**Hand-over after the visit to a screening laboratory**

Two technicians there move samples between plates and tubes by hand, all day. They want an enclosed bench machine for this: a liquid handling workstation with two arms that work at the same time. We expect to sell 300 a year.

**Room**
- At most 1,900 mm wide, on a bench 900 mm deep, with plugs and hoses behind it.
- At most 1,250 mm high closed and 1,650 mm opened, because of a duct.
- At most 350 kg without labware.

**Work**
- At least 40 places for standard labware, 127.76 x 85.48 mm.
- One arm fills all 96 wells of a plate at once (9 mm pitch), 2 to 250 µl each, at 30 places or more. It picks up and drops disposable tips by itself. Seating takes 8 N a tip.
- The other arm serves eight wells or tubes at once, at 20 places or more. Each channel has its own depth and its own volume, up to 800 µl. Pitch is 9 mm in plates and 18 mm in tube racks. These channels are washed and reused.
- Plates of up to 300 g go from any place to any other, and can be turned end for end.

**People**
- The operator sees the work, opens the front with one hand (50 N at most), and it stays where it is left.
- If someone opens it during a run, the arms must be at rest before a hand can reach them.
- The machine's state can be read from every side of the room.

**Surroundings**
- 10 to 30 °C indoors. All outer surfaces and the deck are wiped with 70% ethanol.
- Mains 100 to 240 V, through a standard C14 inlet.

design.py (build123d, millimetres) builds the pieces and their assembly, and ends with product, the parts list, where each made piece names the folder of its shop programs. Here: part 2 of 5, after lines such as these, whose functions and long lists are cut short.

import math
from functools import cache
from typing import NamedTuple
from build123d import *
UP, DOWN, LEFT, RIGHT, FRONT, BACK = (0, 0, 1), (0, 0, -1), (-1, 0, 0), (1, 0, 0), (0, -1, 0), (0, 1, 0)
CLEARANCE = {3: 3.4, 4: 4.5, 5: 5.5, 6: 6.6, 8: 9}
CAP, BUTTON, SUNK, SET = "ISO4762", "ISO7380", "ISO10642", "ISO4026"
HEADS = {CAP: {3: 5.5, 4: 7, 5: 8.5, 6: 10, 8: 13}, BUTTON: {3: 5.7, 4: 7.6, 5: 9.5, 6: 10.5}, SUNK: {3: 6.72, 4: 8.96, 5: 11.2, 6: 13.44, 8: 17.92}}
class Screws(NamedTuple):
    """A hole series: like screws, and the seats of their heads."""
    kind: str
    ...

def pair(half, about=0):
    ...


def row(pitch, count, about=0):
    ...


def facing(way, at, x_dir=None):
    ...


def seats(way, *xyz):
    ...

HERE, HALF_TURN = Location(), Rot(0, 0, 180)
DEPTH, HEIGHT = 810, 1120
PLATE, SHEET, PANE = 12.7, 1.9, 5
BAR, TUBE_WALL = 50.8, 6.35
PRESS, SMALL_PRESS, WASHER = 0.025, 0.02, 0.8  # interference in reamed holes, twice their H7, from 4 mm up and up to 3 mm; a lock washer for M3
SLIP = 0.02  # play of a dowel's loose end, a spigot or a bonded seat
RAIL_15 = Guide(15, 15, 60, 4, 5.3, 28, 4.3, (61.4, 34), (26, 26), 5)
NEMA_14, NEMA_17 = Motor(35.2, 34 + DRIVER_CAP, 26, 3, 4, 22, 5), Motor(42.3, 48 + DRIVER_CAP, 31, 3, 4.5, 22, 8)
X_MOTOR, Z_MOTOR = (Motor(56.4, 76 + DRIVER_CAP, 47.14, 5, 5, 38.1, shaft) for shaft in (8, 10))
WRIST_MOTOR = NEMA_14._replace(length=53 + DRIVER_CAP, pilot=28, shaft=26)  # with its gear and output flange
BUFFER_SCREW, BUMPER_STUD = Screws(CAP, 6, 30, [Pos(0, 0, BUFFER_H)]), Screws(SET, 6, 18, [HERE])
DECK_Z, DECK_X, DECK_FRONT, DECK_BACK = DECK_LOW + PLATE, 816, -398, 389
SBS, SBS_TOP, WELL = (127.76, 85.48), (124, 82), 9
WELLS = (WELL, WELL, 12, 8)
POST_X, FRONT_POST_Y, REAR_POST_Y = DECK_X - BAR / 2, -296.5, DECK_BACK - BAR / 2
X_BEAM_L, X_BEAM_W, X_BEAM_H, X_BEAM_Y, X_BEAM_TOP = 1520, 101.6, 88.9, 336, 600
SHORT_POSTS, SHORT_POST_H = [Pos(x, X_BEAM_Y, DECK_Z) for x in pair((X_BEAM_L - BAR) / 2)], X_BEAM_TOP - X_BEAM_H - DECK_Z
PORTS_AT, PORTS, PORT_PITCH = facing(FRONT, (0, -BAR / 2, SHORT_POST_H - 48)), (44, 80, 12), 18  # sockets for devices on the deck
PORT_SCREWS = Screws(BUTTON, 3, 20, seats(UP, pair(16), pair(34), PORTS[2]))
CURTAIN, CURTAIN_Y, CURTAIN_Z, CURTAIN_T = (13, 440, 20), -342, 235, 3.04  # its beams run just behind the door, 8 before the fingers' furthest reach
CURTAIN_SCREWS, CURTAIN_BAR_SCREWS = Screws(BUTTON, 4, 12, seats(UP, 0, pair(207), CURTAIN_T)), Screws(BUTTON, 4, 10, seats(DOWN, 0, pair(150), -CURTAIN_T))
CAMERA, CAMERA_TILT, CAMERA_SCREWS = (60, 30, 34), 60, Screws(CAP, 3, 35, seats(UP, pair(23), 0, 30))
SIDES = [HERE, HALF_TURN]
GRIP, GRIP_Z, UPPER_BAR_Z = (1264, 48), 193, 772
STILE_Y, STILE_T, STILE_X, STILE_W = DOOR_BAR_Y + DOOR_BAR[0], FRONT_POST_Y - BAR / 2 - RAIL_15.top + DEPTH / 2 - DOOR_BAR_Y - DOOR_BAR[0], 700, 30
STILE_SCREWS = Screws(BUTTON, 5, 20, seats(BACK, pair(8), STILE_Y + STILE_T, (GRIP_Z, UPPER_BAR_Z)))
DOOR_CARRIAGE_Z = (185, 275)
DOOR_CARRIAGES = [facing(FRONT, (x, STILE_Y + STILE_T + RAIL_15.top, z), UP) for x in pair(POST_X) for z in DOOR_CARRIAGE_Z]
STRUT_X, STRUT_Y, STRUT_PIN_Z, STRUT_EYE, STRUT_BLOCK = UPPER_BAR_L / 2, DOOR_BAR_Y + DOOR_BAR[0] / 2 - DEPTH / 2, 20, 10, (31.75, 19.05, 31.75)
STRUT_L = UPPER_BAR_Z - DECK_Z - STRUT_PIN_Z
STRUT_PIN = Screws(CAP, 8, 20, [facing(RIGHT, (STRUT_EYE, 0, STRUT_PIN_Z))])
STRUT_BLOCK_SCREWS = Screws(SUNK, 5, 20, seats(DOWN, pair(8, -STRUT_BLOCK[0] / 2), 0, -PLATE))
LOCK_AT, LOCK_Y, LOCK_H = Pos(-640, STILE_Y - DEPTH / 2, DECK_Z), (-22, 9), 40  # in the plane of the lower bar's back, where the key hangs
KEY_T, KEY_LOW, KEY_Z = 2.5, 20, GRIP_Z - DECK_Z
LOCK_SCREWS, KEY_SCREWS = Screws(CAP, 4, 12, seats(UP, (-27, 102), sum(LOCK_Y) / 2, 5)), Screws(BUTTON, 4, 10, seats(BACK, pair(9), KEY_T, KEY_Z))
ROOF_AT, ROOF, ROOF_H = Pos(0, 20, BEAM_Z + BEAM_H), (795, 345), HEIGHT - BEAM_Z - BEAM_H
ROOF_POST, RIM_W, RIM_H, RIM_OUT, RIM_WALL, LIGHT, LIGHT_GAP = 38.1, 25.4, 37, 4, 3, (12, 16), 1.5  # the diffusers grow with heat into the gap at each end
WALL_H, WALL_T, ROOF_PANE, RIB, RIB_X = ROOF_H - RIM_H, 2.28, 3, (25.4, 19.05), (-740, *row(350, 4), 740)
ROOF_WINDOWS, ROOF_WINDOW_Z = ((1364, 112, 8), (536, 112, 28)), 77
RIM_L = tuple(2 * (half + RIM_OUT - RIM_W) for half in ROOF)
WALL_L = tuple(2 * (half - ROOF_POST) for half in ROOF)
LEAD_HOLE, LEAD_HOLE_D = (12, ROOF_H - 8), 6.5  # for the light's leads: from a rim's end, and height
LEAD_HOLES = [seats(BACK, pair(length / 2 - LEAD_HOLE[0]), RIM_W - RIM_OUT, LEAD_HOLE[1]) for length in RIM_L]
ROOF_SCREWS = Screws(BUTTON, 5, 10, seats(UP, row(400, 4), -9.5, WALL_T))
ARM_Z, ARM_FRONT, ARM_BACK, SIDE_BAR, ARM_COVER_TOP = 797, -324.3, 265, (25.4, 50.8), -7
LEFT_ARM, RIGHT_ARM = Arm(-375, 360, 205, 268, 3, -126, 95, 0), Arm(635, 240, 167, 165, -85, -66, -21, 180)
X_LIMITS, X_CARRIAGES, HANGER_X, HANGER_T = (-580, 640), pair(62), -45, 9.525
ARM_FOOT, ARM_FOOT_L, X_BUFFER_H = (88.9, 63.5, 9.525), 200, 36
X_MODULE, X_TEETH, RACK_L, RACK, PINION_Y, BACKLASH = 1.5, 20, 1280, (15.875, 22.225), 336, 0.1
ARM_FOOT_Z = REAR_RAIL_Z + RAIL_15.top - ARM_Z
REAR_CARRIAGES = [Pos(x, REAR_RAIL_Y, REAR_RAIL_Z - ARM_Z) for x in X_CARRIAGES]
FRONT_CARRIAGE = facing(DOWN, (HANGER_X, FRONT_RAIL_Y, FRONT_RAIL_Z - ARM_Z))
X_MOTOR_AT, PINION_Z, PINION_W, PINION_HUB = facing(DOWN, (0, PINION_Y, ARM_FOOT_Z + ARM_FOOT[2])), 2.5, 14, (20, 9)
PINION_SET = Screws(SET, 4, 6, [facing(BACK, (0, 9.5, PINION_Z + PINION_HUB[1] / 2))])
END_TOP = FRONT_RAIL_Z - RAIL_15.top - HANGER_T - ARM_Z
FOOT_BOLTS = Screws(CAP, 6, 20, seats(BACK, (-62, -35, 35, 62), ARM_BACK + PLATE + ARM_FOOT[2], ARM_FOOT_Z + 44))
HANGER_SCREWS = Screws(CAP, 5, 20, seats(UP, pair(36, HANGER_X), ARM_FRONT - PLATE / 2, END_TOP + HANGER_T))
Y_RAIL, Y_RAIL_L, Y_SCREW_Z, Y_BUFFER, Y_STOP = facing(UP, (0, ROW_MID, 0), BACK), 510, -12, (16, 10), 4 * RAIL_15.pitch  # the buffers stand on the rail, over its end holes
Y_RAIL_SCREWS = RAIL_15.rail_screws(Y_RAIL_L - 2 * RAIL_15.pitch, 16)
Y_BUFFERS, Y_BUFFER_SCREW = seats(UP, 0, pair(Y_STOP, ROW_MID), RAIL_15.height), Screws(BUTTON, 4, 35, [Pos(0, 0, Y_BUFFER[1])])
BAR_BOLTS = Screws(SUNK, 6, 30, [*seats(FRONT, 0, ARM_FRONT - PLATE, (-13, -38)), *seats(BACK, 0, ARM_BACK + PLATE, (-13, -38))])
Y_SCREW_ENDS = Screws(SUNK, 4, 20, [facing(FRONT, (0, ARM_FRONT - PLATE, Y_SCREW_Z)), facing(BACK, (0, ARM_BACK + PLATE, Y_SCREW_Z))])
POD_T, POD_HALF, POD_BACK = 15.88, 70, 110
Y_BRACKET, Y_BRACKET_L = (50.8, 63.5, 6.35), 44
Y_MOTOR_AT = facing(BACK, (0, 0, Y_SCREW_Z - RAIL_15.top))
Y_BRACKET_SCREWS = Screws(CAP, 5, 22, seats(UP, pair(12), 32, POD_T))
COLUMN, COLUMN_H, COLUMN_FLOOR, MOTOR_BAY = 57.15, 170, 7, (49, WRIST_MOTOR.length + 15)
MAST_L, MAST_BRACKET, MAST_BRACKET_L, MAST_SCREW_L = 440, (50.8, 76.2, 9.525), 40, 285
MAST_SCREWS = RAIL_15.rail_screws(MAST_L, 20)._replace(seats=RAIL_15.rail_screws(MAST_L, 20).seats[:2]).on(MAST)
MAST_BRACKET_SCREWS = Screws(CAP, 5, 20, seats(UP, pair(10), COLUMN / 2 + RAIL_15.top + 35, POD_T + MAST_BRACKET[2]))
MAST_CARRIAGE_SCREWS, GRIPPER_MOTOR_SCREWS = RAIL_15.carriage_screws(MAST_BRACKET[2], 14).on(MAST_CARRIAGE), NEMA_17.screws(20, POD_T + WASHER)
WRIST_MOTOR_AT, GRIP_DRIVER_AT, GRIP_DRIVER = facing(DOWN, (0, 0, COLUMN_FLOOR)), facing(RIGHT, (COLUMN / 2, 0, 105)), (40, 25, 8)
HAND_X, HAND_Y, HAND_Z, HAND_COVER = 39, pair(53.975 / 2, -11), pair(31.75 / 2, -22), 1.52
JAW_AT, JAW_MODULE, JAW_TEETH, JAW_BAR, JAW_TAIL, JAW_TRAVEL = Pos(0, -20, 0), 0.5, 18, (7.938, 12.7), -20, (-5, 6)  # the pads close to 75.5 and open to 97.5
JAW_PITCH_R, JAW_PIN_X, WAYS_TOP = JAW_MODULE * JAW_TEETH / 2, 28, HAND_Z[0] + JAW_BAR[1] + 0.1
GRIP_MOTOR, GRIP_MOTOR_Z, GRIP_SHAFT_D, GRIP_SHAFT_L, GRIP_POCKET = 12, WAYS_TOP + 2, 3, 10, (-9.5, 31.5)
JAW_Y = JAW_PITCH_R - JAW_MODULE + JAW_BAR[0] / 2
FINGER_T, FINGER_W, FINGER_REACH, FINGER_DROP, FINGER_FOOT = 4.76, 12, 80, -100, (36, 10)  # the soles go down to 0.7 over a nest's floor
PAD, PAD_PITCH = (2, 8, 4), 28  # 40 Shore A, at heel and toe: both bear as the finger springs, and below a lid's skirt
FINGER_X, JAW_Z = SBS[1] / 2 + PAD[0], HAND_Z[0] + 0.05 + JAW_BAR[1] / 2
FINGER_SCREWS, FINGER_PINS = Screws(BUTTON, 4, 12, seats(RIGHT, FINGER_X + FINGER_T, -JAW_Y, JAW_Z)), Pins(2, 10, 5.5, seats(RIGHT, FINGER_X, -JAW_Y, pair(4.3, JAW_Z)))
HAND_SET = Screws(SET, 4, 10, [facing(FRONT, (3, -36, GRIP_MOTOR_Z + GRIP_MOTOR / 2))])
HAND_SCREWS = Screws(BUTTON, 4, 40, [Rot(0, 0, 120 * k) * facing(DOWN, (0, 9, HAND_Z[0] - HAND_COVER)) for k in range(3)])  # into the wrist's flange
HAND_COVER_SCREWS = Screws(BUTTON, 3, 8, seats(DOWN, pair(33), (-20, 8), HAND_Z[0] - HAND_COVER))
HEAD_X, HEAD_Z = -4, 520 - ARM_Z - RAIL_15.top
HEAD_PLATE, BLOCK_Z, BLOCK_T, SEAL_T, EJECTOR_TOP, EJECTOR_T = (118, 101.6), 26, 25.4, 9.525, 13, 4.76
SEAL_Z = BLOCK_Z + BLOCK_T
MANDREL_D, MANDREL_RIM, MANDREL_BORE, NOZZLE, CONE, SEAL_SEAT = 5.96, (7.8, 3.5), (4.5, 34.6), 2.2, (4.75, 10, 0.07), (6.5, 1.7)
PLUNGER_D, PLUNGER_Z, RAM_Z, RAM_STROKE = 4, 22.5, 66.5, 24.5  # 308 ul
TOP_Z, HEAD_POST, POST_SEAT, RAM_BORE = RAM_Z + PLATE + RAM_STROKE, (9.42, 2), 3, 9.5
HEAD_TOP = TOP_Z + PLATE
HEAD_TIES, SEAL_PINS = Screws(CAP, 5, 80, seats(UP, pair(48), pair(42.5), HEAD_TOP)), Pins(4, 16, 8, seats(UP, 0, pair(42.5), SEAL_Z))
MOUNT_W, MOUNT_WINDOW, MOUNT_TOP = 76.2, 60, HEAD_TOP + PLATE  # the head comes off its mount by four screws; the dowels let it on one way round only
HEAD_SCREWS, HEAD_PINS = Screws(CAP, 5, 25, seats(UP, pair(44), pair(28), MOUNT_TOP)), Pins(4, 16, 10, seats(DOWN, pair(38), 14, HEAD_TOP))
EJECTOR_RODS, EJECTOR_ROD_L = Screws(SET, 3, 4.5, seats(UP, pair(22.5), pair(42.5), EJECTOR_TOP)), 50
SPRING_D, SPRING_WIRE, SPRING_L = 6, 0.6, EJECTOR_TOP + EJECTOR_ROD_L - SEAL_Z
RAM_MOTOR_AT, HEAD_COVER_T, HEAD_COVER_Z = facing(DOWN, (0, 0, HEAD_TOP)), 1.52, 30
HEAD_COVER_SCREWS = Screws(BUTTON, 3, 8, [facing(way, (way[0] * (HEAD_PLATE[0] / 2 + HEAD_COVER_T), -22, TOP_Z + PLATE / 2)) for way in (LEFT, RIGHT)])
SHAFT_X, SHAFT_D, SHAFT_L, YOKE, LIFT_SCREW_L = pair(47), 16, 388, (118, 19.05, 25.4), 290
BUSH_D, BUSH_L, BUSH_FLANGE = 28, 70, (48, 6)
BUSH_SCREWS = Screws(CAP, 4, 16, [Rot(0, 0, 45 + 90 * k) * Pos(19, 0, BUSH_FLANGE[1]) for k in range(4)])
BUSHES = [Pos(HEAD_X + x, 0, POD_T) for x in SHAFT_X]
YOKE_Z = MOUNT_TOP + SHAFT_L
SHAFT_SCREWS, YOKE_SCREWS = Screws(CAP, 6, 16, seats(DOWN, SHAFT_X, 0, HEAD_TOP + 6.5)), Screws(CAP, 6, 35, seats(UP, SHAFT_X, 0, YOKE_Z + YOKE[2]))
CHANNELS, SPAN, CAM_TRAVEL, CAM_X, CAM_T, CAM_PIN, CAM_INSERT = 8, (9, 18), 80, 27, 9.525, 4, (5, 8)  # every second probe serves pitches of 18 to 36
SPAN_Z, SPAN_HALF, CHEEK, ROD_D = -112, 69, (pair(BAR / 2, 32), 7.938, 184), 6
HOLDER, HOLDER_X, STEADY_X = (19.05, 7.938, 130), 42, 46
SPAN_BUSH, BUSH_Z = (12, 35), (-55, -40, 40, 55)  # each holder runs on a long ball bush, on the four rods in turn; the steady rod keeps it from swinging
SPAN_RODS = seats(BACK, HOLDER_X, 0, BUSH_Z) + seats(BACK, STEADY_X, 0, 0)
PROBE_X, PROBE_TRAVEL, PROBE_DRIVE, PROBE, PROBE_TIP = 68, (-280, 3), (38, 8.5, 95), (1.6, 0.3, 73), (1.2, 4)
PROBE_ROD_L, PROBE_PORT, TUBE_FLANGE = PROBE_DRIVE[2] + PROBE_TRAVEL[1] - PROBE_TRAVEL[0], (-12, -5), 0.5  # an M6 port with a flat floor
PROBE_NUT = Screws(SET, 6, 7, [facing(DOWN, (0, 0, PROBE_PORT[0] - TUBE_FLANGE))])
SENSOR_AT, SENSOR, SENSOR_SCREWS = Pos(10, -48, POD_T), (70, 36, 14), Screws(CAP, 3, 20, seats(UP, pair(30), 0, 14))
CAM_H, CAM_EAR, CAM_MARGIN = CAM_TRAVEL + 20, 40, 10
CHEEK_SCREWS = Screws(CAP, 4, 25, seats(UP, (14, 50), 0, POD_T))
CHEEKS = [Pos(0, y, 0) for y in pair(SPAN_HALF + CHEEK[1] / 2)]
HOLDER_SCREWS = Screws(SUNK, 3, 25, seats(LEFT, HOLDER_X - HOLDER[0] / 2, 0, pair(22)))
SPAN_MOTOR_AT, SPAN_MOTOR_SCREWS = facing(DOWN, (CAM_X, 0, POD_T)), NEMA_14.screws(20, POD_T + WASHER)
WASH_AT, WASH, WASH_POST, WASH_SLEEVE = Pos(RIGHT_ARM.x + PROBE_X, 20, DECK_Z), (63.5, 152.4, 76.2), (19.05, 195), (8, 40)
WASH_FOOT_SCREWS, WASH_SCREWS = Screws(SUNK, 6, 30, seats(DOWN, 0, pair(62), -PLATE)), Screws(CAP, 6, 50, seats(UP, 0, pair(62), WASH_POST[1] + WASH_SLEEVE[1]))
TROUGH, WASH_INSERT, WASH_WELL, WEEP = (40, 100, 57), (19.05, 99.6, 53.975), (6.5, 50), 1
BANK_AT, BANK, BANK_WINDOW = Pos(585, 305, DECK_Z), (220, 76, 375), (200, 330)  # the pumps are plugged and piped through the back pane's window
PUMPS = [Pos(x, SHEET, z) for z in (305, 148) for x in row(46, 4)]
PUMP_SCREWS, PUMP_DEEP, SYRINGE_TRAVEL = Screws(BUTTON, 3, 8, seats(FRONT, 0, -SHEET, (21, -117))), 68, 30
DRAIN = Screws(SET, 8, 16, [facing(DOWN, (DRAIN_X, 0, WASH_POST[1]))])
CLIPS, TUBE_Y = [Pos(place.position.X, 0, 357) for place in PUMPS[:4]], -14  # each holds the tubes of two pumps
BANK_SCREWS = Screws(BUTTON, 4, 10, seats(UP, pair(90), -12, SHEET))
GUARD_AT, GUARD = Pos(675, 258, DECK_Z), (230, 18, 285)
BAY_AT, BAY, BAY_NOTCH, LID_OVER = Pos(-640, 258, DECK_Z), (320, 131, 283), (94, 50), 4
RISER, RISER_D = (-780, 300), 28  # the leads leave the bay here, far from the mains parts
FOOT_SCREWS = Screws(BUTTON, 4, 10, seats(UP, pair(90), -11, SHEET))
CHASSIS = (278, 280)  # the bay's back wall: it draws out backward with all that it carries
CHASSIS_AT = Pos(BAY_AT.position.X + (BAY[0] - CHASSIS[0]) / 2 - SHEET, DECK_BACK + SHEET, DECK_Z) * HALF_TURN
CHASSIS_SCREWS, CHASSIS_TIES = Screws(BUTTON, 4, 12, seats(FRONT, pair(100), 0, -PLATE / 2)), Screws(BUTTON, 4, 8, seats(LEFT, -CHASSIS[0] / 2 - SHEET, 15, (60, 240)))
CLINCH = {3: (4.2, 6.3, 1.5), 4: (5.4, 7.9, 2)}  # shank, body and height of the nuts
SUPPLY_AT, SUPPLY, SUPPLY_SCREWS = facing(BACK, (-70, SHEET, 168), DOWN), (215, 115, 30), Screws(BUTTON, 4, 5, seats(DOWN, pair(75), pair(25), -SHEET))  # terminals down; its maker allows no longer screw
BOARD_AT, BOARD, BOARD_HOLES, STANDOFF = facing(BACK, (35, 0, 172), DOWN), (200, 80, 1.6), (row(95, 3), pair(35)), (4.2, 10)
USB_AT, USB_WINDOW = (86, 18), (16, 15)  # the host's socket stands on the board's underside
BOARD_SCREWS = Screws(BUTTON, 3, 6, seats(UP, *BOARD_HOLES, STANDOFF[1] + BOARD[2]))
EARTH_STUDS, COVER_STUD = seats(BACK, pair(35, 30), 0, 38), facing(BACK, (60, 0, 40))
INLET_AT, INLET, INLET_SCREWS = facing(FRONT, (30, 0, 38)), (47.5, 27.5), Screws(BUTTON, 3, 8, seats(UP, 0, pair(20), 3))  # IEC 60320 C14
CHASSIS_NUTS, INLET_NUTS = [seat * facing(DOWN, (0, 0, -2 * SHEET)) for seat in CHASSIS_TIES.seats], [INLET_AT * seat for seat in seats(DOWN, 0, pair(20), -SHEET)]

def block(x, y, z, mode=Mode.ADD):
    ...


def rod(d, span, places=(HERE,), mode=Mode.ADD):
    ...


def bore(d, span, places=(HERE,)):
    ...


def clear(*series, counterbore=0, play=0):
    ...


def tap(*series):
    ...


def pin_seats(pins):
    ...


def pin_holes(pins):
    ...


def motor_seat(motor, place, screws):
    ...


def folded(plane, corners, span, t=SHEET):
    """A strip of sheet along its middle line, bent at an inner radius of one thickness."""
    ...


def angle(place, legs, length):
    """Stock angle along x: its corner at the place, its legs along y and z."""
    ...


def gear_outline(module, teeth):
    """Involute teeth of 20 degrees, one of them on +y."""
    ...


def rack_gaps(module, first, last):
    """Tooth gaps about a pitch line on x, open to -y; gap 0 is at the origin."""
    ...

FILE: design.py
def make_stile():
    with BuildPart() as stile:
        block(pair(STILE_W / 2, STILE_X), (STILE_Y, STILE_Y + STILE_T), (DOOR_CARRIAGE_Z[0] - 25, UPPER_BAR_Z + 12))
        block((STILE_X, POST_X + 21), (STILE_Y, STILE_Y + STILE_T), (DOOR_CARRIAGE_Z[0] - 25, DOOR_CARRIAGE_Z[1] + 25))
        fillet(stile.edges().filter_by(Axis.Y), 5)
        clear(STILE_SCREWS.on(Pos(STILE_X, 0)), RAIL_15.carriage_screws(STILE_T, 14).on(*DOOR_CARRIAGES))
    return stile.part


def make_strut_block():
    with BuildPart() as foot:
        block((-STRUT_BLOCK[0], 0), pair(STRUT_BLOCK[1] / 2), (0, STRUT_BLOCK[2]))
        tap(STRUT_PIN, STRUT_BLOCK_SCREWS)
    return foot.part


# Roof; sides and corners are drawn from the walls' outer faces
def make_roof_post():
    with BuildPart() as post:
        block((0, ROOF_POST), (0, ROOF_POST), (0, WALL_H))
        block((RIM_WALL, ROOF_POST - RIM_WALL), (RIM_WALL, ROOF_POST - RIM_WALL), (0, WALL_H), Mode.SUBTRACT)
    return post.part


def make_roof_corner():
    with BuildPart() as corner:
        block((-RIM_OUT, RIM_W - RIM_OUT), (-RIM_OUT, RIM_W - RIM_OUT), (WALL_H, ROOF_H))
        fillet(corner.edges().filter_by(Axis.Z), 4)
        chamfer(corner.edges().group_by(Axis.Z)[-1], 2)
    return corner.part


def rim(length, holes):
    with BuildPart() as bar:
        with BuildSketch(Plane.YZ.shift_origin((0, -RIM_OUT, WALL_H))):
            Rectangle(RIM_W, RIM_H, align=Align.MIN)
            with Locations((0, RIM_H)):
                Rectangle(*LIGHT, align=(Align.MIN, Align.MAX), mode=Mode.SUBTRACT)
            offset(amount=-RIM_WALL, kind=Kind.INTERSECTION, mode=Mode.SUBTRACT)
        extrude(amount=length / 2, both=True)
        bore(LEAD_HOLE_D, (-RIM_W, 0), holes)
    return bar.part


def diffuser(length):
    with BuildPart() as bar:
        with BuildSketch(Plane.YZ.shift_origin((0, -RIM_OUT, ROOF_H))) as section:
            Rectangle(*LIGHT, align=(Align.MIN, Align.MAX))
            with Locations((RIM_WALL, -RIM_WALL)):
                Rectangle(*LIGHT, align=(Align.MIN, Align.MAX), mode=Mode.SUBTRACT)
            corners = section.vertices().sort_by_distance((0, 0, 0))
            fillet(corners[0], 2 * RIM_WALL)
            fillet(section.vertices().sort_by_distance((RIM_WALL, -RIM_WALL, 0))[0], RIM_WALL)
        extrude(amount=length / 2 - LIGHT_GAP, both=True)
    return bar.part


def roof_window(side, grow=0):
    width, height, radius = ROOF_WINDOWS[side]
    with BuildPart() as window:
        with BuildSketch(Plane((0, WALL_T, ROOF_WINDOW_Z), RIGHT, BACK)):
            RectangleRounded(width + 2 * grow, height + 2 * grow, radius + grow)
        extrude(amount=ROOF_PANE if grow else -WALL_T)
    return window.part


def make_long_wall():
    with BuildPart() as wall:
        add(folded(Plane.YZ, [(-20, WALL_T / 2), (WALL_T / 2, WALL_T / 2), (WALL_T / 2, WALL_H)], pair(WALL_L[0] / 2), WALL_T))
        add(roof_window(0), mode=Mode.SUBTRACT)
        clear(ROOF_SCREWS)
    return wall.part


def make_short_wall():
    with BuildPart() as wall:
        block(pair(WALL_L[1] / 2), (0, WALL_T), (0, WALL_H))
        add(roof_window(1), mode=Mode.SUBTRACT)
    return wall.part


def make_long_rim():
    return rim(RIM_L[0], LEAD_HOLES[0])


def make_short_rim():
    return rim(RIM_L[1], LEAD_HOLES[1])


def make_long_diffuser():
    return diffuser(RIM_L[0])


def make_short_diffuser():
    return diffuser(RIM_L[1])


def make_long_pane():
    return roof_window(0, 12)


def make_short_pane():
    return roof_window(1, 12)


def make_rib():
    with BuildPart() as rib:
        with BuildSketch(Plane.XZ.shift_origin((0, 0, ROOF_H - PANE - RIB[1] / 2))):
            Rectangle(*RIB)
            offset(amount=-RIM_WALL, mode=Mode.SUBTRACT)
        extrude(amount=RIM_L[1] / 2, both=True)
    return rib.part


def make_top_pane():
    with BuildPart() as pane:
        block(pair(RIM_L[0] / 2 - 2), pair(RIM_L[1] / 2 - 2), (ROOF_H - PANE, ROOF_H))
    return pane.part


# Arms
def side_bars(arm):
    return [Pos(x, 0, 0) for x in pair(arm.width / 2 - SHEET - SIDE_BAR[0] / 2)]


def cover_middle(arm):
    return (ARM_COVER_TOP - arm.low) / 2


def cover_edges(arm):
    return pair((arm.low + ARM_COVER_TOP) / 2 - 18, cover_middle(arm))


def cover_screws(arm):
    return Screws(BUTTON, 4, 8, [seat for way in (LEFT, RIGHT) for seat in seats(way, way[0] * arm.width / 2, ARM_BACK + PLATE / 2, cover_edges(arm))])


def panel_screws(arm):
    return Screws(BUTTON, 4, 12, seats(FRONT, pair(arm.panel / 2 - 9), ARM_FRONT - PLATE - 2 * SHEET, cover_edges(arm)))


BUMPERS = [facing(way, (way[0] * RIGHT_ARM.width / 2, ARM_BACK + PLATE / 2, cover_middle(RIGHT_ARM))) for way in (LEFT, RIGHT)]


def make_side_bar():
    with BuildPart() as bar:
        block(pair(SIDE_BAR[0] / 2), (ARM_FRONT, ARM_BACK), (-SIDE_BAR[1], 0))
        tap(BAR_BOLTS, Y_RAIL_SCREWS.on(Y_RAIL), Y_BUFFER_SCREW.on(*Y_BUFFERS))
    return bar.part


def make_front_plate(arm):
    with BuildPart() as plate:
        block(pair(arm.width / 2 - 2 * SHEET), (ARM_FRONT - PLATE, ARM_FRONT), (-arm.low, END_TOP))
        clear(BAR_BOLTS.on(*side_bars(arm)), Y_SCREW_ENDS.on(Pos(arm.drive_x, 0)))
        tap(panel_screws(arm), HANGER_SCREWS)
    return plate.part


def make_rear_plate(arm):
    with BuildPart() as plate:
        block(pair(arm.width / 2 - SHEET), (ARM_BACK, ARM_BACK + PLATE), (-arm.low, END_TOP))
        clear(BAR_BOLTS.on(*side_bars(arm)), Y_SCREW_ENDS.on(Pos(arm.drive_x, 0)))
        tap(cover_screws(arm), FOOT_BOLTS)
        if arm is RIGHT_ARM:
            tap(BUMPER_STUD.on(*BUMPERS))
    return plate.part


def make_arm_cover(arm):
    side, front = (arm.width - SHEET) / 2, ARM_FRONT - PLATE - SHEET / 2
    with BuildPart() as cover:
        add(folded(Plane.XY, [(arm.panel / 2 - 20, front), (side, front), (side, ARM_BACK + PLATE)], (-arm.low, ARM_COVER_TOP)))
        clear(cover_screws(arm), panel_screws(arm))
        if arm is RIGHT_ARM:
            clear(BUMPER_STUD.on(*BUMPERS))
    return cover.part


def make_dark_panel(arm):
    with BuildPart() as panel:
        block(pair(arm.panel / 2), pair(SHEET / 2, ARM_FRONT - PLATE - 1.5 * SHEET), (2 - arm.low, ARM_COVER_TOP))
        fillet(panel.edges().filter_by(Axis.Y), 5)
        clear(panel_screws(arm))
    return panel.part


def make_arm_foot():
    with BuildPart() as foot:
        add(angle(Pos(0, ARM_BACK + PLATE, ARM_FOOT_Z), ARM_FOOT, ARM_FOOT_L))
        motor_seat(X_MOTOR, X_MOTOR_AT, X_MOTOR.screws(14))
        clear(FOOT_BOLTS, RAIL_15.carriage_screws(ARM_FOOT[2], 14).on(*REAR_CARRIAGES))
    return foot.part


def make_hanger():
    with BuildPart() as hanger:
        block(pair(45, HANGER_X), (ARM_FRONT - PLATE, ARM_FRONT - PLATE + BAR), (END_TOP, END_TOP + HANGER_T))
        clear(HANGER_SCREWS, RAIL_15.carriage_screws(HANGER_T, 14).on(FRONT_CARRIAGE))
    return hanger.part


def make_x_pinion():
    with BuildPart() as pinion:
        rod(PINION_HUB[0], (PINION_Z, PINION_Z + PINION_HUB[1]))
        with BuildSketch(Plane.XY.offset(PINION_Z + PINION_HUB[1])):
            add(gear_outline(X_MODULE, X_TEETH))
        extrude(amount=PINION_W)
        fillet(pinion.faces().filter_by(Plane.XY).sort_by(Axis.Z)[1].inner_wires()[0].edges(), 1)
        bore(X_MOTOR.shaft, (0, 30))
        tap(PINION_SET)
    return pinion.part


# Pods
def y_carriages(arm):
    return [bar * facing(UP, (0, 0, -RAIL_15.top), BACK) for bar in side_bars(arm)]


def gripper_axis(arm):
    return Pos(arm.gripper_x, 0, 0)


def pod_holes(arm):
    motor_seat(NEMA_17, gripper_axis(arm), GRIPPER_MOTOR_SCREWS)
    bore(24, (0, POD_T), [gripper_axis(arm) * Pos(0, (COLUMN + RAIL_15.height) / 2)])
    clear(RAIL_15.carriage_screws(POD_T, 20).on(*y_carriages(arm)), Y_BRACKET_SCREWS.on(Pos(arm.drive_x, 0)))
    tap(MAST_BRACKET_SCREWS.on(gripper_axis(arm)))


def make_left_pod_plate():
    with BuildPart() as plate:
        block(pair(LEFT_ARM.width / 2 + 4), pair(POD_HALF), (0, POD_T))
        block(pair(MAST_BRACKET_L / 2 + 8, LEFT_ARM.gripper_x), (0, POD_BACK), (0, POD_T))
        fillet(plate.edges().filter_by(Axis.Z), 8)
        pod_holes(LEFT_ARM)
        motor_seat(Z_MOTOR, Pos(HEAD_X, 0), Z_MOTOR.screws(20))
        bore(BUSH_D + 0.1, (-POD_T, 0), BUSHES)
        tap(BUSH_SCREWS.on(*BUSHES))
    return plate.part


def make_right_pod_plate():
    with BuildPart() as plate:
        block(pair(RIGHT_ARM.width / 2 + 4), pair(POD_HALF), (0, POD_T))
        block((0, PROBE_X + 22), pair(POD_HALF + 10), (0, POD_T))
        block(pair(MAST_BRACKET_L / 2 + 8, RIGHT_ARM.gripper_x), (0, POD_BACK), (0, POD_T))
        fillet(plate.edges().filter_by(Axis.Z), 4.5)
        with BuildSketch():
            with Locations((PROBE_X, 0)):
                SlotCenterToCenter((CHANNELS - 1) * SPAN[1], 12, rotation=90)
        extrude(amount=POD_T, mode=Mode.SUBTRACT)
        pod_holes(RIGHT_ARM)
        motor_seat(NEMA_14, SPAN_MOTOR_AT, SPAN_MOTOR_SCREWS)
        clear(CHEEK_SCREWS.on(*CHEEKS))
        tap(SENSOR_SCREWS.on(SENSOR_AT))
    return plate.part


def make_y_bracket():
    with BuildPart() as bracket:
        add(angle(Rot(0, 180, 0), Y_BRACKET, Y_BRACKET_L))
        motor_seat(NEMA_17, Y_MOTOR_AT, NEMA_17.screws(10, Y_BRACKET[2]))
        tap(Y_BRACKET_SCREWS)
    return bracket.part


def make_mast_bracket():
    with BuildPart() as bracket:
        add(angle(Pos(0, COLUMN / 2 + RAIL_15.top, POD_T), MAST_BRACKET, MAST_BRACKET_L))
        clear(MAST_BRACKET_SCREWS, MAST_CARRIAGE_SCREWS)
    return bracket.part


# Grippers
def make_column():
    with BuildPart() as column:
        block(pair(COLUMN / 2), pair(COLUMN / 2), (0, COLUMN_H))
        with BuildSketch(Plane((0, COLUMN / 2, COLUMN_FLOOR + MOTOR_BAY[1] / 2), RIGHT, BACK)):
            RectangleRounded(*MOTOR_BAY, 6.5)
        extrude(amount=-(COLUMN + WRIST_MOTOR.side) / 2 - 1, mode=Mode.SUBTRACT)
        motor_seat(WRIST_MOTOR, WRIST_MOTOR_AT, WRIST_MOTOR.screws(10, COLUMN_FLOOR))
        tap(MAST_SCREWS, Screws(SET, 5, 10, [Pos(0, 0, COLUMN_H)]))
    return column.part


JAWS = [JAW_AT, JAW_AT * HALF_TURN]


def make_hand():
    """The jaws' ways and teeth are packed with PTFE grease, which the cover keeps in."""
    ways = (HAND_Z[0], WAYS_TOP)
    with BuildPart() as hand:
        block(pair(HAND_X), HAND_Y, HAND_Z)
        for y in pair(JAW_Y, JAW_AT.position.Y):
            block(pair(HAND_X), pair(JAW_BAR[0] / 2 + 0.05, y), ways, Mode.SUBTRACT)
        bore(2 * JAW_PITCH_R + 4, ways, [JAW_AT])
        with BuildSketch(Plane.XY.offset(GRIP_MOTOR_Z)), Locations(JAW_AT * Pos(sum(GRIP_POCKET) / 2, 0)):
            RectangleRounded(GRIP_POCKET[1] - GRIP_POCKET[0], GRIP_MOTOR + 0.1, 3.3)
        extrude(amount=COLUMN, mode=Mode.SUBTRACT)
        bore(GRIP_SHAFT_D + 1.5, HAND_Z, [JAW_AT])
        clear(HAND_SCREWS)
        tap(HAND_SET, HAND_COVER_SCREWS)
    return hand.part


def make_hand_cover():
    with BuildPart() as cover:
        block(pair(HAND_X), HAND_Y, (HAND_Z[0] - HAND_COVER, HAND_Z[0]))
        with BuildSketch(Plane.XY.offset(HAND_Z[0])):
            with Locations(*JAWS), Locations((JAW_PIN_X + sum(JAW_TRAVEL) / 2, -JAW_Y)):
                SlotCenterToCenter(JAW_TRAVEL[1] - JAW_TRAVEL[0] - 0.4, 3.4)
        extrude(amount=-HAND_COVER, mode=Mode.SUBTRACT)
        clear(HAND_COVER_SCREWS, HAND_SCREWS)
    return cover.part


JAW_GAPS = (-6, 7)


def make_jaw():
    with BuildPart() as jaw:
        block((JAW_TAIL, FINGER_X), pair(JAW_BAR[0] / 2, -JAW_Y), pair(JAW_BAR[1] / 2, JAW_Z))
        extrude(Pos(0, -JAW_PITCH_R, HAND_Z[0]) * HALF_TURN * rack_gaps(JAW_MODULE, *JAW_GAPS), COLUMN, mode=Mode.SUBTRACT)
        bore(3 - SMALL_PRESS, HAND_Z, [Pos(JAW_PIN_X, -JAW_Y)])
        pin_seats(FINGER_PINS)
        tap(FINGER_SCREWS)
    return jaw.part


def make_jaw_pinion():
    with BuildPart() as pinion:
        with BuildSketch(Plane.XY.offset(GRIP_MOTOR_Z - GRIP_SHAFT_L)):
            add(gear_outline(JAW_MODULE, JAW_TEETH))
        extrude(amount=7)
        bore(GRIP_SHAFT_D + SLIP, HAND_Z)
    return pinion.part


def make_finger():
    top, sole, either_jaw = JAW_Z, FINGER_DROP + FINGER_FOOT[1] / 2, (HERE, Pos(0, 2 * JAW_Y))
    with BuildPart() as finger:
        with BuildSketch(Plane.YZ.offset(FINGER_X)):
            with Locations((0, top)):
                RectangleRounded(2 * JAW_Y + 12, 16, 2)
            with Locations((-FINGER_REACH, sole)):
                RectangleRounded(*FINGER_FOOT, 2)
            Polygon(*[(y + side * FINGER_W * 0.8, z) for side, y, z in ((-1, -FINGER_REACH, sole), (1, -FINGER_REACH, sole), (1, 0, top), (-1, 0, top))], align=None)
        extrude(amount=FINGER_T)
        clear(FINGER_SCREWS.on(*either_jaw))
        pin_holes(FINGER_PINS.on(*either_jaw))
    return finger.part


def make_pad():
    with BuildPart() as pad:
        block((0, PAD[0]), pair(PAD[1] / 2, -FINGER_REACH), (FINGER_DROP + 0.5, FINGER_DROP + 0.5 + PAD[2]))
    return pad.part


# 96-channel head
GRID = list(GridLocations(*WELLS))
POST_ENDS = (SEAL_Z + SEAL_T - POST_SEAT - HEAD_TOP, POST_SEAT - PLATE)  # from the ties' heads: the ram's guide posts stand in bored seats


def head_plate(z, thickness, play=0):
    block(pair(HEAD_PLATE[0] / 2 - play), pair(HEAD_PLATE[1] / 2), (z, z + thickness))


def make_mandrel():
    tip, rim = CONE[0] / 2, SEAL_Z - MANDREL_RIM[1]
    with BuildPart() as mandrel:
        with BuildSketch(Plane.XZ):
            Polygon((0, 0), (tip - 0.3, 0), (tip + 0.15 * CONE[2], 0.3), (tip + CONE[1] * CONE[2] / 2, CONE[1]), (MANDREL_D / 2, CONE[1] + 0.5), (MANDREL_D / 2, rim),
                    (MANDREL_RIM[0] / 2, rim), (MANDREL_RIM[0] / 2, SEAL_Z), (0, SEAL_Z), align=None)
        revolve()
        bore(NOZZLE, (0, SEAL_Z))
        bore(MANDREL_BORE[0], (SEAL_Z - MANDREL_BORE[1], SEAL_Z))
        with Locations((0, 0, SEAL_Z - MANDREL_BORE[1])):
            Cone(0, MANDREL_BORE[0] / 2, MANDREL_BORE[0] / 2 / math.tan(math.radians(59)), align=(Align.CENTER, Align.CENTER, Align.MAX), mode=Mode.SUBTRACT)
        bore(SEAL_SEAT[0], (SEAL_Z - SEAL_SEAT[1], SEAL_Z))
    return mandrel.part


def make_plunger():
    with BuildPart() as plunger:
        rod(PLUNGER_D, (PLUNGER_Z, RAM_Z + PLATE))
        chamfer(plunger.edges().filter_by(GeomType.CIRCLE), 0.4)
    return plunger.part


def make_mandrel_block():
    with BuildPart() as plate:
        head_plate(BLOCK_Z, BLOCK_T)
        bore(6, (BLOCK_Z, SEAL_Z), GRID)
        bore(MANDREL_RIM[0] + 0.2, (SEAL_Z - MANDREL_RIM[1], SEAL_Z), GRID)
        bore(4.1, (0, SEAL_Z), EJECTOR_RODS.seats)
        pin_seats(SEAL_PINS)
        tap(HEAD_TIES)
    return plate.part


def make_seal_plate():
    with BuildPart() as plate:
        head_plate(SEAL_Z, SEAL_T)
        bore(PLUNGER_D + 0.3, (SEAL_Z, RAM_Z), GRID)
        bore(7.5, (0, RAM_Z), EJECTOR_RODS.seats)
        bore(HEAD_POST[0] + SLIP, POST_ENDS, HEAD_TIES.seats)
        pin_holes(SEAL_PINS)
        clear(HEAD_TIES)
    return plate.part


def make_ram():
    with BuildPart() as ram:
        head_plate(RAM_Z, PLATE, play=1.5)
        bore(PLUNGER_D - PRESS, (RAM_Z, TOP_Z), GRID)
        bore(RAM_BORE, (-HEAD_TOP, 0), HEAD_TIES.seats)
        tap(Screws(SET, 5, 10, [Pos(0, 0, RAM_Z + PLATE)]))
    return ram.part


def make_head_top():
    with BuildPart() as plate:
        head_plate(TOP_Z, PLATE)
        motor_seat(Z_MOTOR, RAM_MOTOR_AT, Z_MOTOR.screws(16))
        bore(HEAD_POST[0] + SLIP, POST_ENDS, HEAD_TIES.seats)
        pin_holes(HEAD_PINS)
        clear(HEAD_TIES)
        tap(HEAD_SCREWS, HEAD_COVER_SCREWS.on(*SIDES))
    return plate.part


def make_head_mount():
    """It stays on the lift shafts; the ram's motor drops out through its window."""
    with BuildPart() as mount:
        with BuildSketch(Plane.XY.offset(HEAD_TOP)):
            RectangleRounded(HEAD_PLATE[0], MOUNT_W, 3)
            RectangleRounded(MOUNT_WINDOW, MOUNT_WINDOW, 4, mode=Mode.SUBTRACT)
        extrude(amount=PLATE)
        pin_seats(HEAD_PINS)
        clear(SHAFT_SCREWS, counterbore=PLATE)
        clear(HEAD_SCREWS)
    return mount.part

def make_head_post():
    with BuildPart() as post:
        rod(HEAD_POST[0], POST_ENDS)
        bore(CLEARANCE[HEAD_TIES.d], (-HEAD_TOP, 0))
    return post.part


def make_ejector():
    with BuildPart() as plate:
        head_plate(EJECTOR_TOP - EJECTOR_T, EJECTOR_T)
        bore(MANDREL_D + 0.24, (0, EJECTOR_TOP), GRID)
        tap(EJECTOR_RODS)
    return plate.part


def make_spring():
    with BuildPart() as spring:
        rod(SPRING_D, (0, SPRING_L))
        bore(SPRING_D - 2 * SPRING_WIRE, (0, SPRING_L))
    return spring.part


def make_head_cover():
    side, front = (HEAD_PLATE[0] + HEAD_COVER_T) / 2, -(HEAD_PLATE[1] + HEAD_COVER_T) / 2 - 2
    with BuildPart() as cover:
        add(folded(Plane.XY, [(-side, -0.3), (-side, front), (side, front), (side, -0.3)], (HEAD_COVER_Z, HEAD_TOP), HEAD_COVER_T))
        clear(HEAD_COVER_SCREWS)
    return cover.part


def make_yoke():
    with BuildPart() as yoke:
        block(pair(YOKE[0] / 2), pair(YOKE[1] / 2), (YOKE_Z, YOKE_Z + YOKE[2]))
        clear(YOKE_SCREWS)
        tap(Screws(SET, 6, 12, [facing(DOWN, (0, 0, YOKE_Z))]))
    return yoke.part


# Eight probes
CAM_TOP = SPAN_Z + CAM_TRAVEL + CAM_MARGIN
CAM_SLOTS = list(zip(row(SPAN[0], CHANNELS), row(SPAN[1], CHANNELS)))


def make_cheek():
    with BuildPart() as cheek:
        block(CHEEK[0], pair(CHEEK[1] / 2), (-CHEEK[2], 0))
        with BuildSketch(Plane.XZ.shift_origin((CAM_X, 0, CAM_TOP - (CAM_EAR + CAM_TRAVEL) / 2))):
            SlotCenterToCenter(CAM_EAR + CAM_TRAVEL + 4, CAM_T + 0.1, rotation=90)
        extrude(amount=CHEEK[1], both=True, mode=Mode.SUBTRACT)
        bore(ROD_D - PRESS, pair(CHEEK[1]), [Pos(0, 0, SPAN_Z) * seat for seat in SPAN_RODS])
        tap(CHEEK_SCREWS)
    return cheek.part


def make_cam_plate():
    with BuildPart() as cam:
        block(pair(CAM_T / 2, CAM_X), pair(SPAN_HALF - 0.1), (CAM_TOP - CAM_H, CAM_TOP))
        block(pair(CAM_T / 2, CAM_X), pair(SPAN_HALF + CHEEK[1] - 0.1), (CAM_TOP - CAM_EAR, CAM_TOP))
        fillet(cam.edges().filter_by(Axis.X), 2)
        with BuildSketch(Plane.YZ):
            for closed, spread in CAM_SLOTS:
                SlotCenterPoint(((closed + spread) / 2, SPAN_Z + CAM_TRAVEL / 2), (closed, SPAN_Z), CAM_PIN + 0.08)
        extrude(amount=2 * CAM_X, mode=Mode.SUBTRACT)
        bore(CAM_INSERT[0], (-CAM_INSERT[1] - 1, 0), [Pos(CAM_X, 0, CAM_TOP)])
    return cam.part


def make_holder(level=0):
    """Its own bush is bonded in at one level, and its neighbours' pass through at the others. Turned over, it serves the upper two."""
    with BuildPart() as holder:
        block(pair(HOLDER[0] / 2, HOLDER_X), pair(HOLDER[1] / 2), pair(HOLDER[2] / 2))
        for k, z in enumerate(BUSH_Z):
            bore(SPAN_BUSH[0] + (SLIP if k == level else 0.8), pair(HOLDER[1]), seats(BACK, HOLDER_X, 0, z))
        with BuildSketch(Plane.XZ.shift_origin((STEADY_X, 0, 0))):
            SlotCenterToCenter(5, ROD_D + 0.03, rotation=90)
        extrude(amount=HOLDER[1], both=True, mode=Mode.SUBTRACT)
        bore(CAM_PIN - PRESS, (0, HOLDER[0]), [facing(LEFT, (STEADY_X, 0, 0))])
        clear(HOLDER_SCREWS)
    return holder.part


def make_inner_holder():
    return make_holder(1)


def make_probe():
    bore_r = PROBE[0] / 2 - PROBE[1]
    with BuildPart() as probe:
        with BuildSketch(Plane.XZ):
            Polygon((bore_r, 0), (PROBE_TIP[0] / 2, 0), (PROBE[0] / 2, PROBE_TIP[1]), (PROBE[0] / 2, PROBE[2]), (bore_r, PROBE[2]), align=None)
        revolve()
    return probe.part


# Wash station, pump bank and electrical bay
TROUGH_Z = WASH_POST[1] + WASH[2] - TROUGH[2]


def make_wash_block():
    with BuildPart() as wash:
        block(pair(WASH[0] / 2), pair(WASH[1] / 2), (WASH_POST[1], WASH_POST[1] + WASH[2]))
        with BuildSketch(Plane.XY.offset(TROUGH_Z)):
            RectangleRounded(*TROUGH[:2], 10)
        extrude(amount=TROUGH[2], mode=Mode.SUBTRACT)
        bore(DRAIN.d, (-WASH[2], 0), DRAIN.seats)
        clear(WASH_SCREWS, counterbore=WASH[2])
        bore(WASH_SLEEVE[0] + 0.2, (-WASH_SLEEVE[1], 0), WASH_SCREWS.seats)  # steel sleeves take the screws' clamp, since PP creeps
    return wash.part


def make_wash_insert():
    """It lifts out of the trough. The probes' own flow fills its wells and runs over; then they empty through their weep holes."""
    floor, wells = WASH_INSERT[2] - WASH_WELL[1], row(WELL, CHANNELS)
    with BuildPart() as insert:
        add(make_box(WASH_INSERT))
        bore(WASH_WELL[0], (floor, WASH_INSERT[2]), seats(UP, 0, wells, 0))
        bore(WEEP, (0, WASH_INSERT[0]), seats(RIGHT, 0, wells, floor + WEEP))
    return insert.part


def make_wash_post():
    with BuildPart() as post:
        rod(WASH_POST[0], (0, WASH_POST[1]))
        tap(*[s.on(Pos(0, s.seats[0].position.Y, 0)) for s in (WASH_FOOT_SCREWS, WASH_SCREWS)])
    return post.part


def bay_front(size):
    """A front with a top, a foot and two sides folded from it; the sides stand on the deck."""
    half, t = size[0] / 2, SHEET / 2
    add(folded(Plane.YZ, [(-20, t), (t, t), (t, size[2] - t), (size[1], size[2] - t)], pair(half - 2.5 * SHEET)))
    add(folded(Plane.XY, [(t - half, size[1]), (t - half, t), (half - t, t), (half - t, size[1])], (2.5 * SHEET, size[2] - 2.5 * SHEET)))
    for x in pair(half - t):
        block(pair(t, x), (5 * SHEET, size[1]), (0, 2.5 * SHEET))


def make_pump_bank():
    with BuildPart() as bank:
        bay_front(BANK)
        with BuildSketch(Plane.XZ):
            with Locations(*[(place.position.X, place.position.Z - 48) for place in PUMPS]):
                SlotCenterToCenter(96, 30, rotation=90)
        extrude(amount=-SHEET, mode=Mode.SUBTRACT)
        clear(PUMP_SCREWS.on(*PUMPS), BANK_SCREWS)
    return bank.part


def make_pump_guard():
    with BuildPart() as guard:
        bay_front(GUARD)
        clear(FOOT_SCREWS)
    return guard.part


def make_bay_cover():
    with BuildPart() as bay:
        bay_front(BAY)
        block((-BAY[0], BAY_NOTCH[0] - BAY[0] / 2), (BAY_NOTCH[1], BAY[1]), (0, BAY[2]), Mode.SUBTRACT)  # room for the posts
        block((-BAY[0], BAY_NOTCH[0] - BAY[0] / 2), (BAY_NOTCH[1] - RISER_D, BAY[1]), (BAY[2] - SHEET, BAY[2]), Mode.SUBTRACT)  # and for the leads
        bore(3.98, (0, SHEET), [COVER_STUD])
        clear(FOOT_SCREWS, CHASSIS_TIES.on(BAY_AT.inverse() * CHASSIS_AT))
    return bay.part


LID_Z = DECK_Z + BAY[2]


def make_bay_lid():
    """Bedded in sealant, also round the posts. It overhangs the cover's seams, and drips clear of the side next to the mains parts."""
    x, y, side, top = BAY_AT.position.X, BAY_AT.position.Y, BAY[0] / 2 + LID_OVER, LID_Z + SHEET / 2
    with BuildPart() as lid:
        add(folded(Plane.XZ, [(x - side, top), (x + side, top), (x + side, top - 14)], (-y - BAY[1] - LID_OVER, LID_OVER - y)))
        block(pair(BAR / 2 + 0.5, SHORT_POSTS[0].position.X), pair(BAR / 2 + 0.5, X_BEAM_Y), pair(PLATE, LID_Z), Mode.SUBTRACT)
        block((-DECK_X, BAR + 0.5 - DECK_X), (DECK_BACK - BAR - 0.5, DEPTH), pair(PLATE, LID_Z), Mode.SUBTRACT)
        bore(RISER_D, pair(PLATE, LID_Z), [Pos(*RISER)])
    return lid.part


def make_chassis():
    half, t = CHASSIS[0] / 2, SHEET / 2
    with BuildPart() as chassis:
        add(folded(Plane.XY, [(t - half, 25), (t - half, t), (half, t)], (3, CHASSIS[1])))
        block((5 * SHEET - half, half), (0, SHEET), (-PLATE, 3))
        with BuildSketch(Plane(INLET_AT)):
            RectangleRounded(*INLET, 2)
            with Locations((-105, 0), (75, 0), (75, 200)), GridLocations(8, 1, 7, 1):
                SlotOverall(36, 4, rotation=90)
        extrude(amount=-SHEET, mode=Mode.SUBTRACT)
        with BuildSketch(Plane(BOARD_AT)), Locations(USB_AT):
            RectangleRounded(*USB_WINDOW, 1)
        extrude(amount=SHEET, mode=Mode.SUBTRACT)
        bore(STANDOFF[0], (-STANDOFF[1] - 2, 0), BOARD_SCREWS.on(BOARD_AT).seats)
        bore(3.98, (0, SHEET), EARTH_STUDS)
        bore(CLINCH[4][0], (-SHEET, 0), CHASSIS_NUTS)
        bore(CLINCH[3][0], (-SHEET, 0), INLET_NUTS)
        clear(SUPPLY_SCREWS.on(SUPPLY_AT), CHASSIS_SCREWS)
    return chassis.part


def make_board():
    with BuildPart() as board:
        block(pair(BOARD[0] / 2), pair(BOARD[1] / 2), (0, BOARD[2]))
        bore(3.2, (0, BOARD[2]), seats(UP, *BOARD_HOLES, 0))
    return board.part


# Bought parts
@cache
def make_screw(kind, d, length):
    with BuildPart() as screw:
        rod(d, (-length, 0))
        top = {CAP: d, BUTTON: 0.55 * d}.get(kind, 0)
        if kind == CAP:
            rod(HEADS[CAP][d], (0, top))
        if kind == BUTTON:
            Cone(HEADS[BUTTON][d] / 2, 0.45 * d, top, align=(Align.CENTER, Align.CENTER, Align.MIN))
        if kind == SUNK:
            Cone(d / 2, HEADS[SUNK][d] / 2, (HEADS[SUNK][d] - d) / 2, align=(Align.CENTER, Align.CENTER, Align.MAX))
        with BuildSketch(Plane.XY.offset(top)):
            RegularPolygon({CAP: 0.4, SET: 0.25}.get(kind, 0.31) * d, 6, major_radius=False)
        extrude(amount=-0.4 * d, mode=Mode.SUBTRACT)
    return screw.part


def make_round(*steps, hole=0):
    """A turned part from (diameter, from, to) steps."""
    with BuildPart() as part:
        for d, *span in steps:
            rod(d, span)
        if hole:
            bore(hole, pair(HEIGHT))
    return part.part


def make_box(size, *holes):
    with BuildPart() as part:
        block(pair(size[0] / 2), pair(size[1] / 2), (0, size[2]))
        clear(*holes)
    return part.part


def rail_section(guide, length, play=0):
    w, h = guide.width / 2 + play, guide.height
    with BuildPart() as bar:
        with BuildSketch(Plane.YZ):
            Polygon((0, 0), (w, 0), (w, 0.45 * h), (w - 1.2, 0.58 * h), (w - 1.2, 0.68 * h), (w, 0.8 * h), (w, h + play), (0, h + play), align=None)
            mirror(about=Plane.YZ)
        extrude(amount=length / 2, both=True)
    return bar.part


@cache
def make_rail(guide, length):
    with BuildPart() as rail:
        add(rail_section(guide, length))
        clear(guide.rail_screws(length, guide.height), counterbore=guide.height)
    return rail.part


@cache
def make_carriage(guide):
    with BuildPart() as carriage:
        block(pair(guide.block[0] / 2), pair(guide.block[1] / 2), (guide.gap, guide.top))
        add(rail_section(guide, guide.block[0], 0.05), mode=Mode.SUBTRACT)
        bore(guide.screw, (-guide.deep, 0), guide.carriage_screws(0, 0).seats)
    return carriage.part


@cache
def make_motor(motor, through=True):
    with BuildPart() as body:
        block(pair(motor.side / 2), pair(motor.side / 2), (-motor.length, 0))
        if motor.flanged:
            with Locations(*motor.holes(UP, -motor.deep)):
                Box(11, 11, motor.length, align=(Align.CENTER, Align.CENTER, Align.MAX), mode=Mode.SUBTRACT)
        else:
            chamfer(body.edges().filter_by(Axis.Z), motor.side / 14)
        rod(motor.pilot, (0, 2))
        bore(motor.shaft + 0.06, (-motor.length if through else -12, 2))
        bore(motor.screw + 0.1 * motor.flanged, (-motor.deep, 0), motor.holes())
    return body.part


def make_grip_motor():
    with BuildPart() as motor:
        block((-6, 28), pair(GRIP_MOTOR / 2), (0, GRIP_MOTOR))
        bore(GRIP_SHAFT_D + 0.06, (0, GRIP_MOTOR - 2))
    return motor.part


def make_grip_shaft():
    low = GRIP_MOTOR_Z - GRIP_SHAFT_L
    with BuildPart() as shaft:
        rod(GRIP_SHAFT_D, (low, GRIP_MOTOR_Z + GRIP_MOTOR - 3))
        block(pair(GRIP_SHAFT_D), (GRIP_SHAFT_D / 2 - 0.5, GRIP_SHAFT_D), (low, GRIP_MOTOR_Z - 2), Mode.SUBTRACT)  # the pinion's retaining compound keys into this flat
    return shaft.part


def make_wrist_flange():
    with BuildPart() as flange:
        rod(WRIST_MOTOR.shaft, (HAND_Z[1], COLUMN_FLOOR + 12))
        tap(HAND_SCREWS)
    return flange.part


def make_curtain_bar():
    with BuildPart() as bar:
        add(make_box(CURTAIN))
        tap(CURTAIN_BAR_SCREWS)
    return bar.part


def make_camera():
    with BuildPart() as camera:
        add(make_box((CAMERA[0], CAMERA[2], CAMERA[1]), CAMERA_SCREWS))
        rod(16, (0, 30), [Pos(0, 0, CAMERA[1] / 2) * Rot(CAMERA_TILT, 0, 0)])
    return camera.part


def make_ports():
    with BuildPart() as box:
        add(make_box(PORTS, PORT_SCREWS))
        bore(9, (-8, 0), seats(UP, 0, row(PORT_PITCH, 3), PORTS[2]))
    return box.part


def make_tube_clip():
    ring = [Pos(0, SHEET + TUBE_Y)]
    with BuildPart() as clip:
        block(pair(3), (SHEET + TUBE_Y, 0), pair(3))
        rod(9, pair(3), ring)
        bore(6, pair(3), ring)
    return clip.part


def make_clinch_nut(d):
    shank, body, height = CLINCH[d]
    return make_round((shank, -0.9, 0), (body, 0, height), hole=d)


def make_motor_shaft(d, length):
    with BuildPart() as shaft:
        rod(d, (-12, length))
        block(pair(d), (d / 2 - 0.5, d), (3, length), Mode.SUBTRACT)
    return shaft.part


def make_tapped_rod(d, span, thread, deep):
    with BuildPart() as shaft:
        rod(d, span)
        bore(thread, (span[0], span[0] + deep))
        bore(thread, (span[1] - deep, span[1]))
    return shaft.part


def make_rubber(d, height, stud):
    with BuildPart() as foot:
        Cone(d / 2, d / 2 - 0.5, height, align=(Align.CENTER, Align.CENTER, Align.MIN))
        rod(stud.d, (-stud.length, 0))
    return foot.part


def make_nut(d, across, height):
    with BuildPart() as nut:
        with BuildSketch():
            RegularPolygon(across / 2, 6, major_radius=False)
            Circle(d / 2, mode=Mode.SUBTRACT)
        extrude(amount=height)
    return nut.part


def make_ring_terminal():
    with BuildPart() as tag:
        rod(8, (0, 0.8))
        block(pair(2), (-12, 0), (0, 0.8))
        rod(4, (6, 12), [facing(FRONT, (0, 0, 2.1))])
        bore(4.3, (0, 1))
    return tag.part


def make_strut(tube):
    """Rod down. Its wide tube keeps the push even, 112 N shut and 101 N open, and it is bled to the door's weight at fitting."""
    eye = facing(RIGHT, (0, 0, STRUT_L * tube))
    with BuildPart() as half:
        rod(16, pair(STRUT_EYE / 2), [eye])
        rod(8, (STRUT_L - 20, STRUT_L - 5) if tube else (5, STRUT_L - 40))
        if tube:
            rod(28, (35, STRUT_L - 20))
            bore(8.1, (0, STRUT_L - 25))
        bore(STRUT_PIN.d + 0.1, pair(STRUT_EYE), [eye])
    return half.part


def make_bush():
    with BuildPart() as bush:
        add(make_round((BUSH_D, BUSH_FLANGE[1] - BUSH_L, 0), (BUSH_FLANGE[0], 0, BUSH_FLANGE[1]), hole=SHAFT_D + 0.04))
        clear(BUSH_SCREWS)
    return bush.part


def make_probe_drive():
    back, low = HOLDER_X + HOLDER[0] / 2, -HOLDER[2] / 2
    with BuildPart() as drive:
        block((back, back + PROBE_DRIVE[0]), pair(PROBE_DRIVE[1] / 2), (low, low + PROBE_DRIVE[2]))
        bore(5.03, pair(HOLDER[2]), [Pos(PROBE_X, 0)])
        tap(HOLDER_SCREWS)
    return drive.part


def make_probe_rod():
    """The pump's tube is fed up through it until its flanged end lies on the port's floor; the probe's nut and ferrule seal on that flange, and hold it."""
    with BuildPart() as hollow:
        add(make_round((8, PROBE_PORT[0], 0), (5, 0, PROBE_ROD_L), (8, PROBE_ROD_L, PROBE_ROD_L + 5), hole=2.6))
        bore(PROBE_NUT.d, PROBE_PORT)
        bore(3.6, (PROBE_PORT[1] + 1.5, HEIGHT))
        bore(1.2, (0, 5), [facing(RIGHT, (0, 0, -2))])  # the level sensor's lead comes out here
    return hollow.part


def make_pump():
    with BuildPart() as pump:
        block(pair(22), (0, PUMP_DEEP), (-124, 27))
        rod(28, (0, 26), [facing(FRONT, (0, 0, 0))])
        block(pair(4), (0, 20), (-110, -74), Mode.SUBTRACT)
        tap(PUMP_SCREWS)
    return pump.part


def make_syringe_plunger():
    with BuildPart() as plunger:
        rod(6.5, (-76, -16), [Pos(0, -14)])
        block(pair(3.95), (-19, 20), (-80, -74))
    return plunger.part


def make_supply():
    with BuildPart() as supply:
        add(make_box(SUPPLY))
        block((SUPPLY[0] / 2 - 14, SUPPLY[0]), pair(48), (14, SUPPLY[2]), Mode.SUBTRACT)  # the terminals lie here
        tap(SUPPLY_SCREWS)
    return supply.part


def make_inlet():
    with BuildPart() as inlet:
        block(pair(25.75), pair(25), (0, 3))
        with BuildSketch():
            RectangleRounded(INLET[0] - 0.3, INLET[1] - 0.3, 2)
        extrude(amount=-24)
        block((-22, -5), pair(12), (-14, 3), Mode.SUBTRACT)
        block((8, 21), pair(10), (3, 6))
        clear(INLET_SCREWS)
    return inlet.part


def make_door_lock():
    """Drawn unlocked: the key is free to leave its slot."""
    with BuildPart() as lock:
        block((-34, 109), LOCK_Y, (0, 5))
        block((-20, 95), LOCK_Y, (0, LOCK_H))
        block(pair(9), (-1.5, KEY_T + 1.5), (KEY_LOW - 4, LOCK_H), Mode.SUBTRACT)
        clear(LOCK_SCREWS)
    return lock.part


def make_lock_key():
    with BuildPart() as key:
        block(pair(16), (0, KEY_T), pair(8, KEY_Z))
        block(pair(7), (0, KEY_T), (KEY_LOW, KEY_Z))
        clear(KEY_SCREWS)
    return key.part
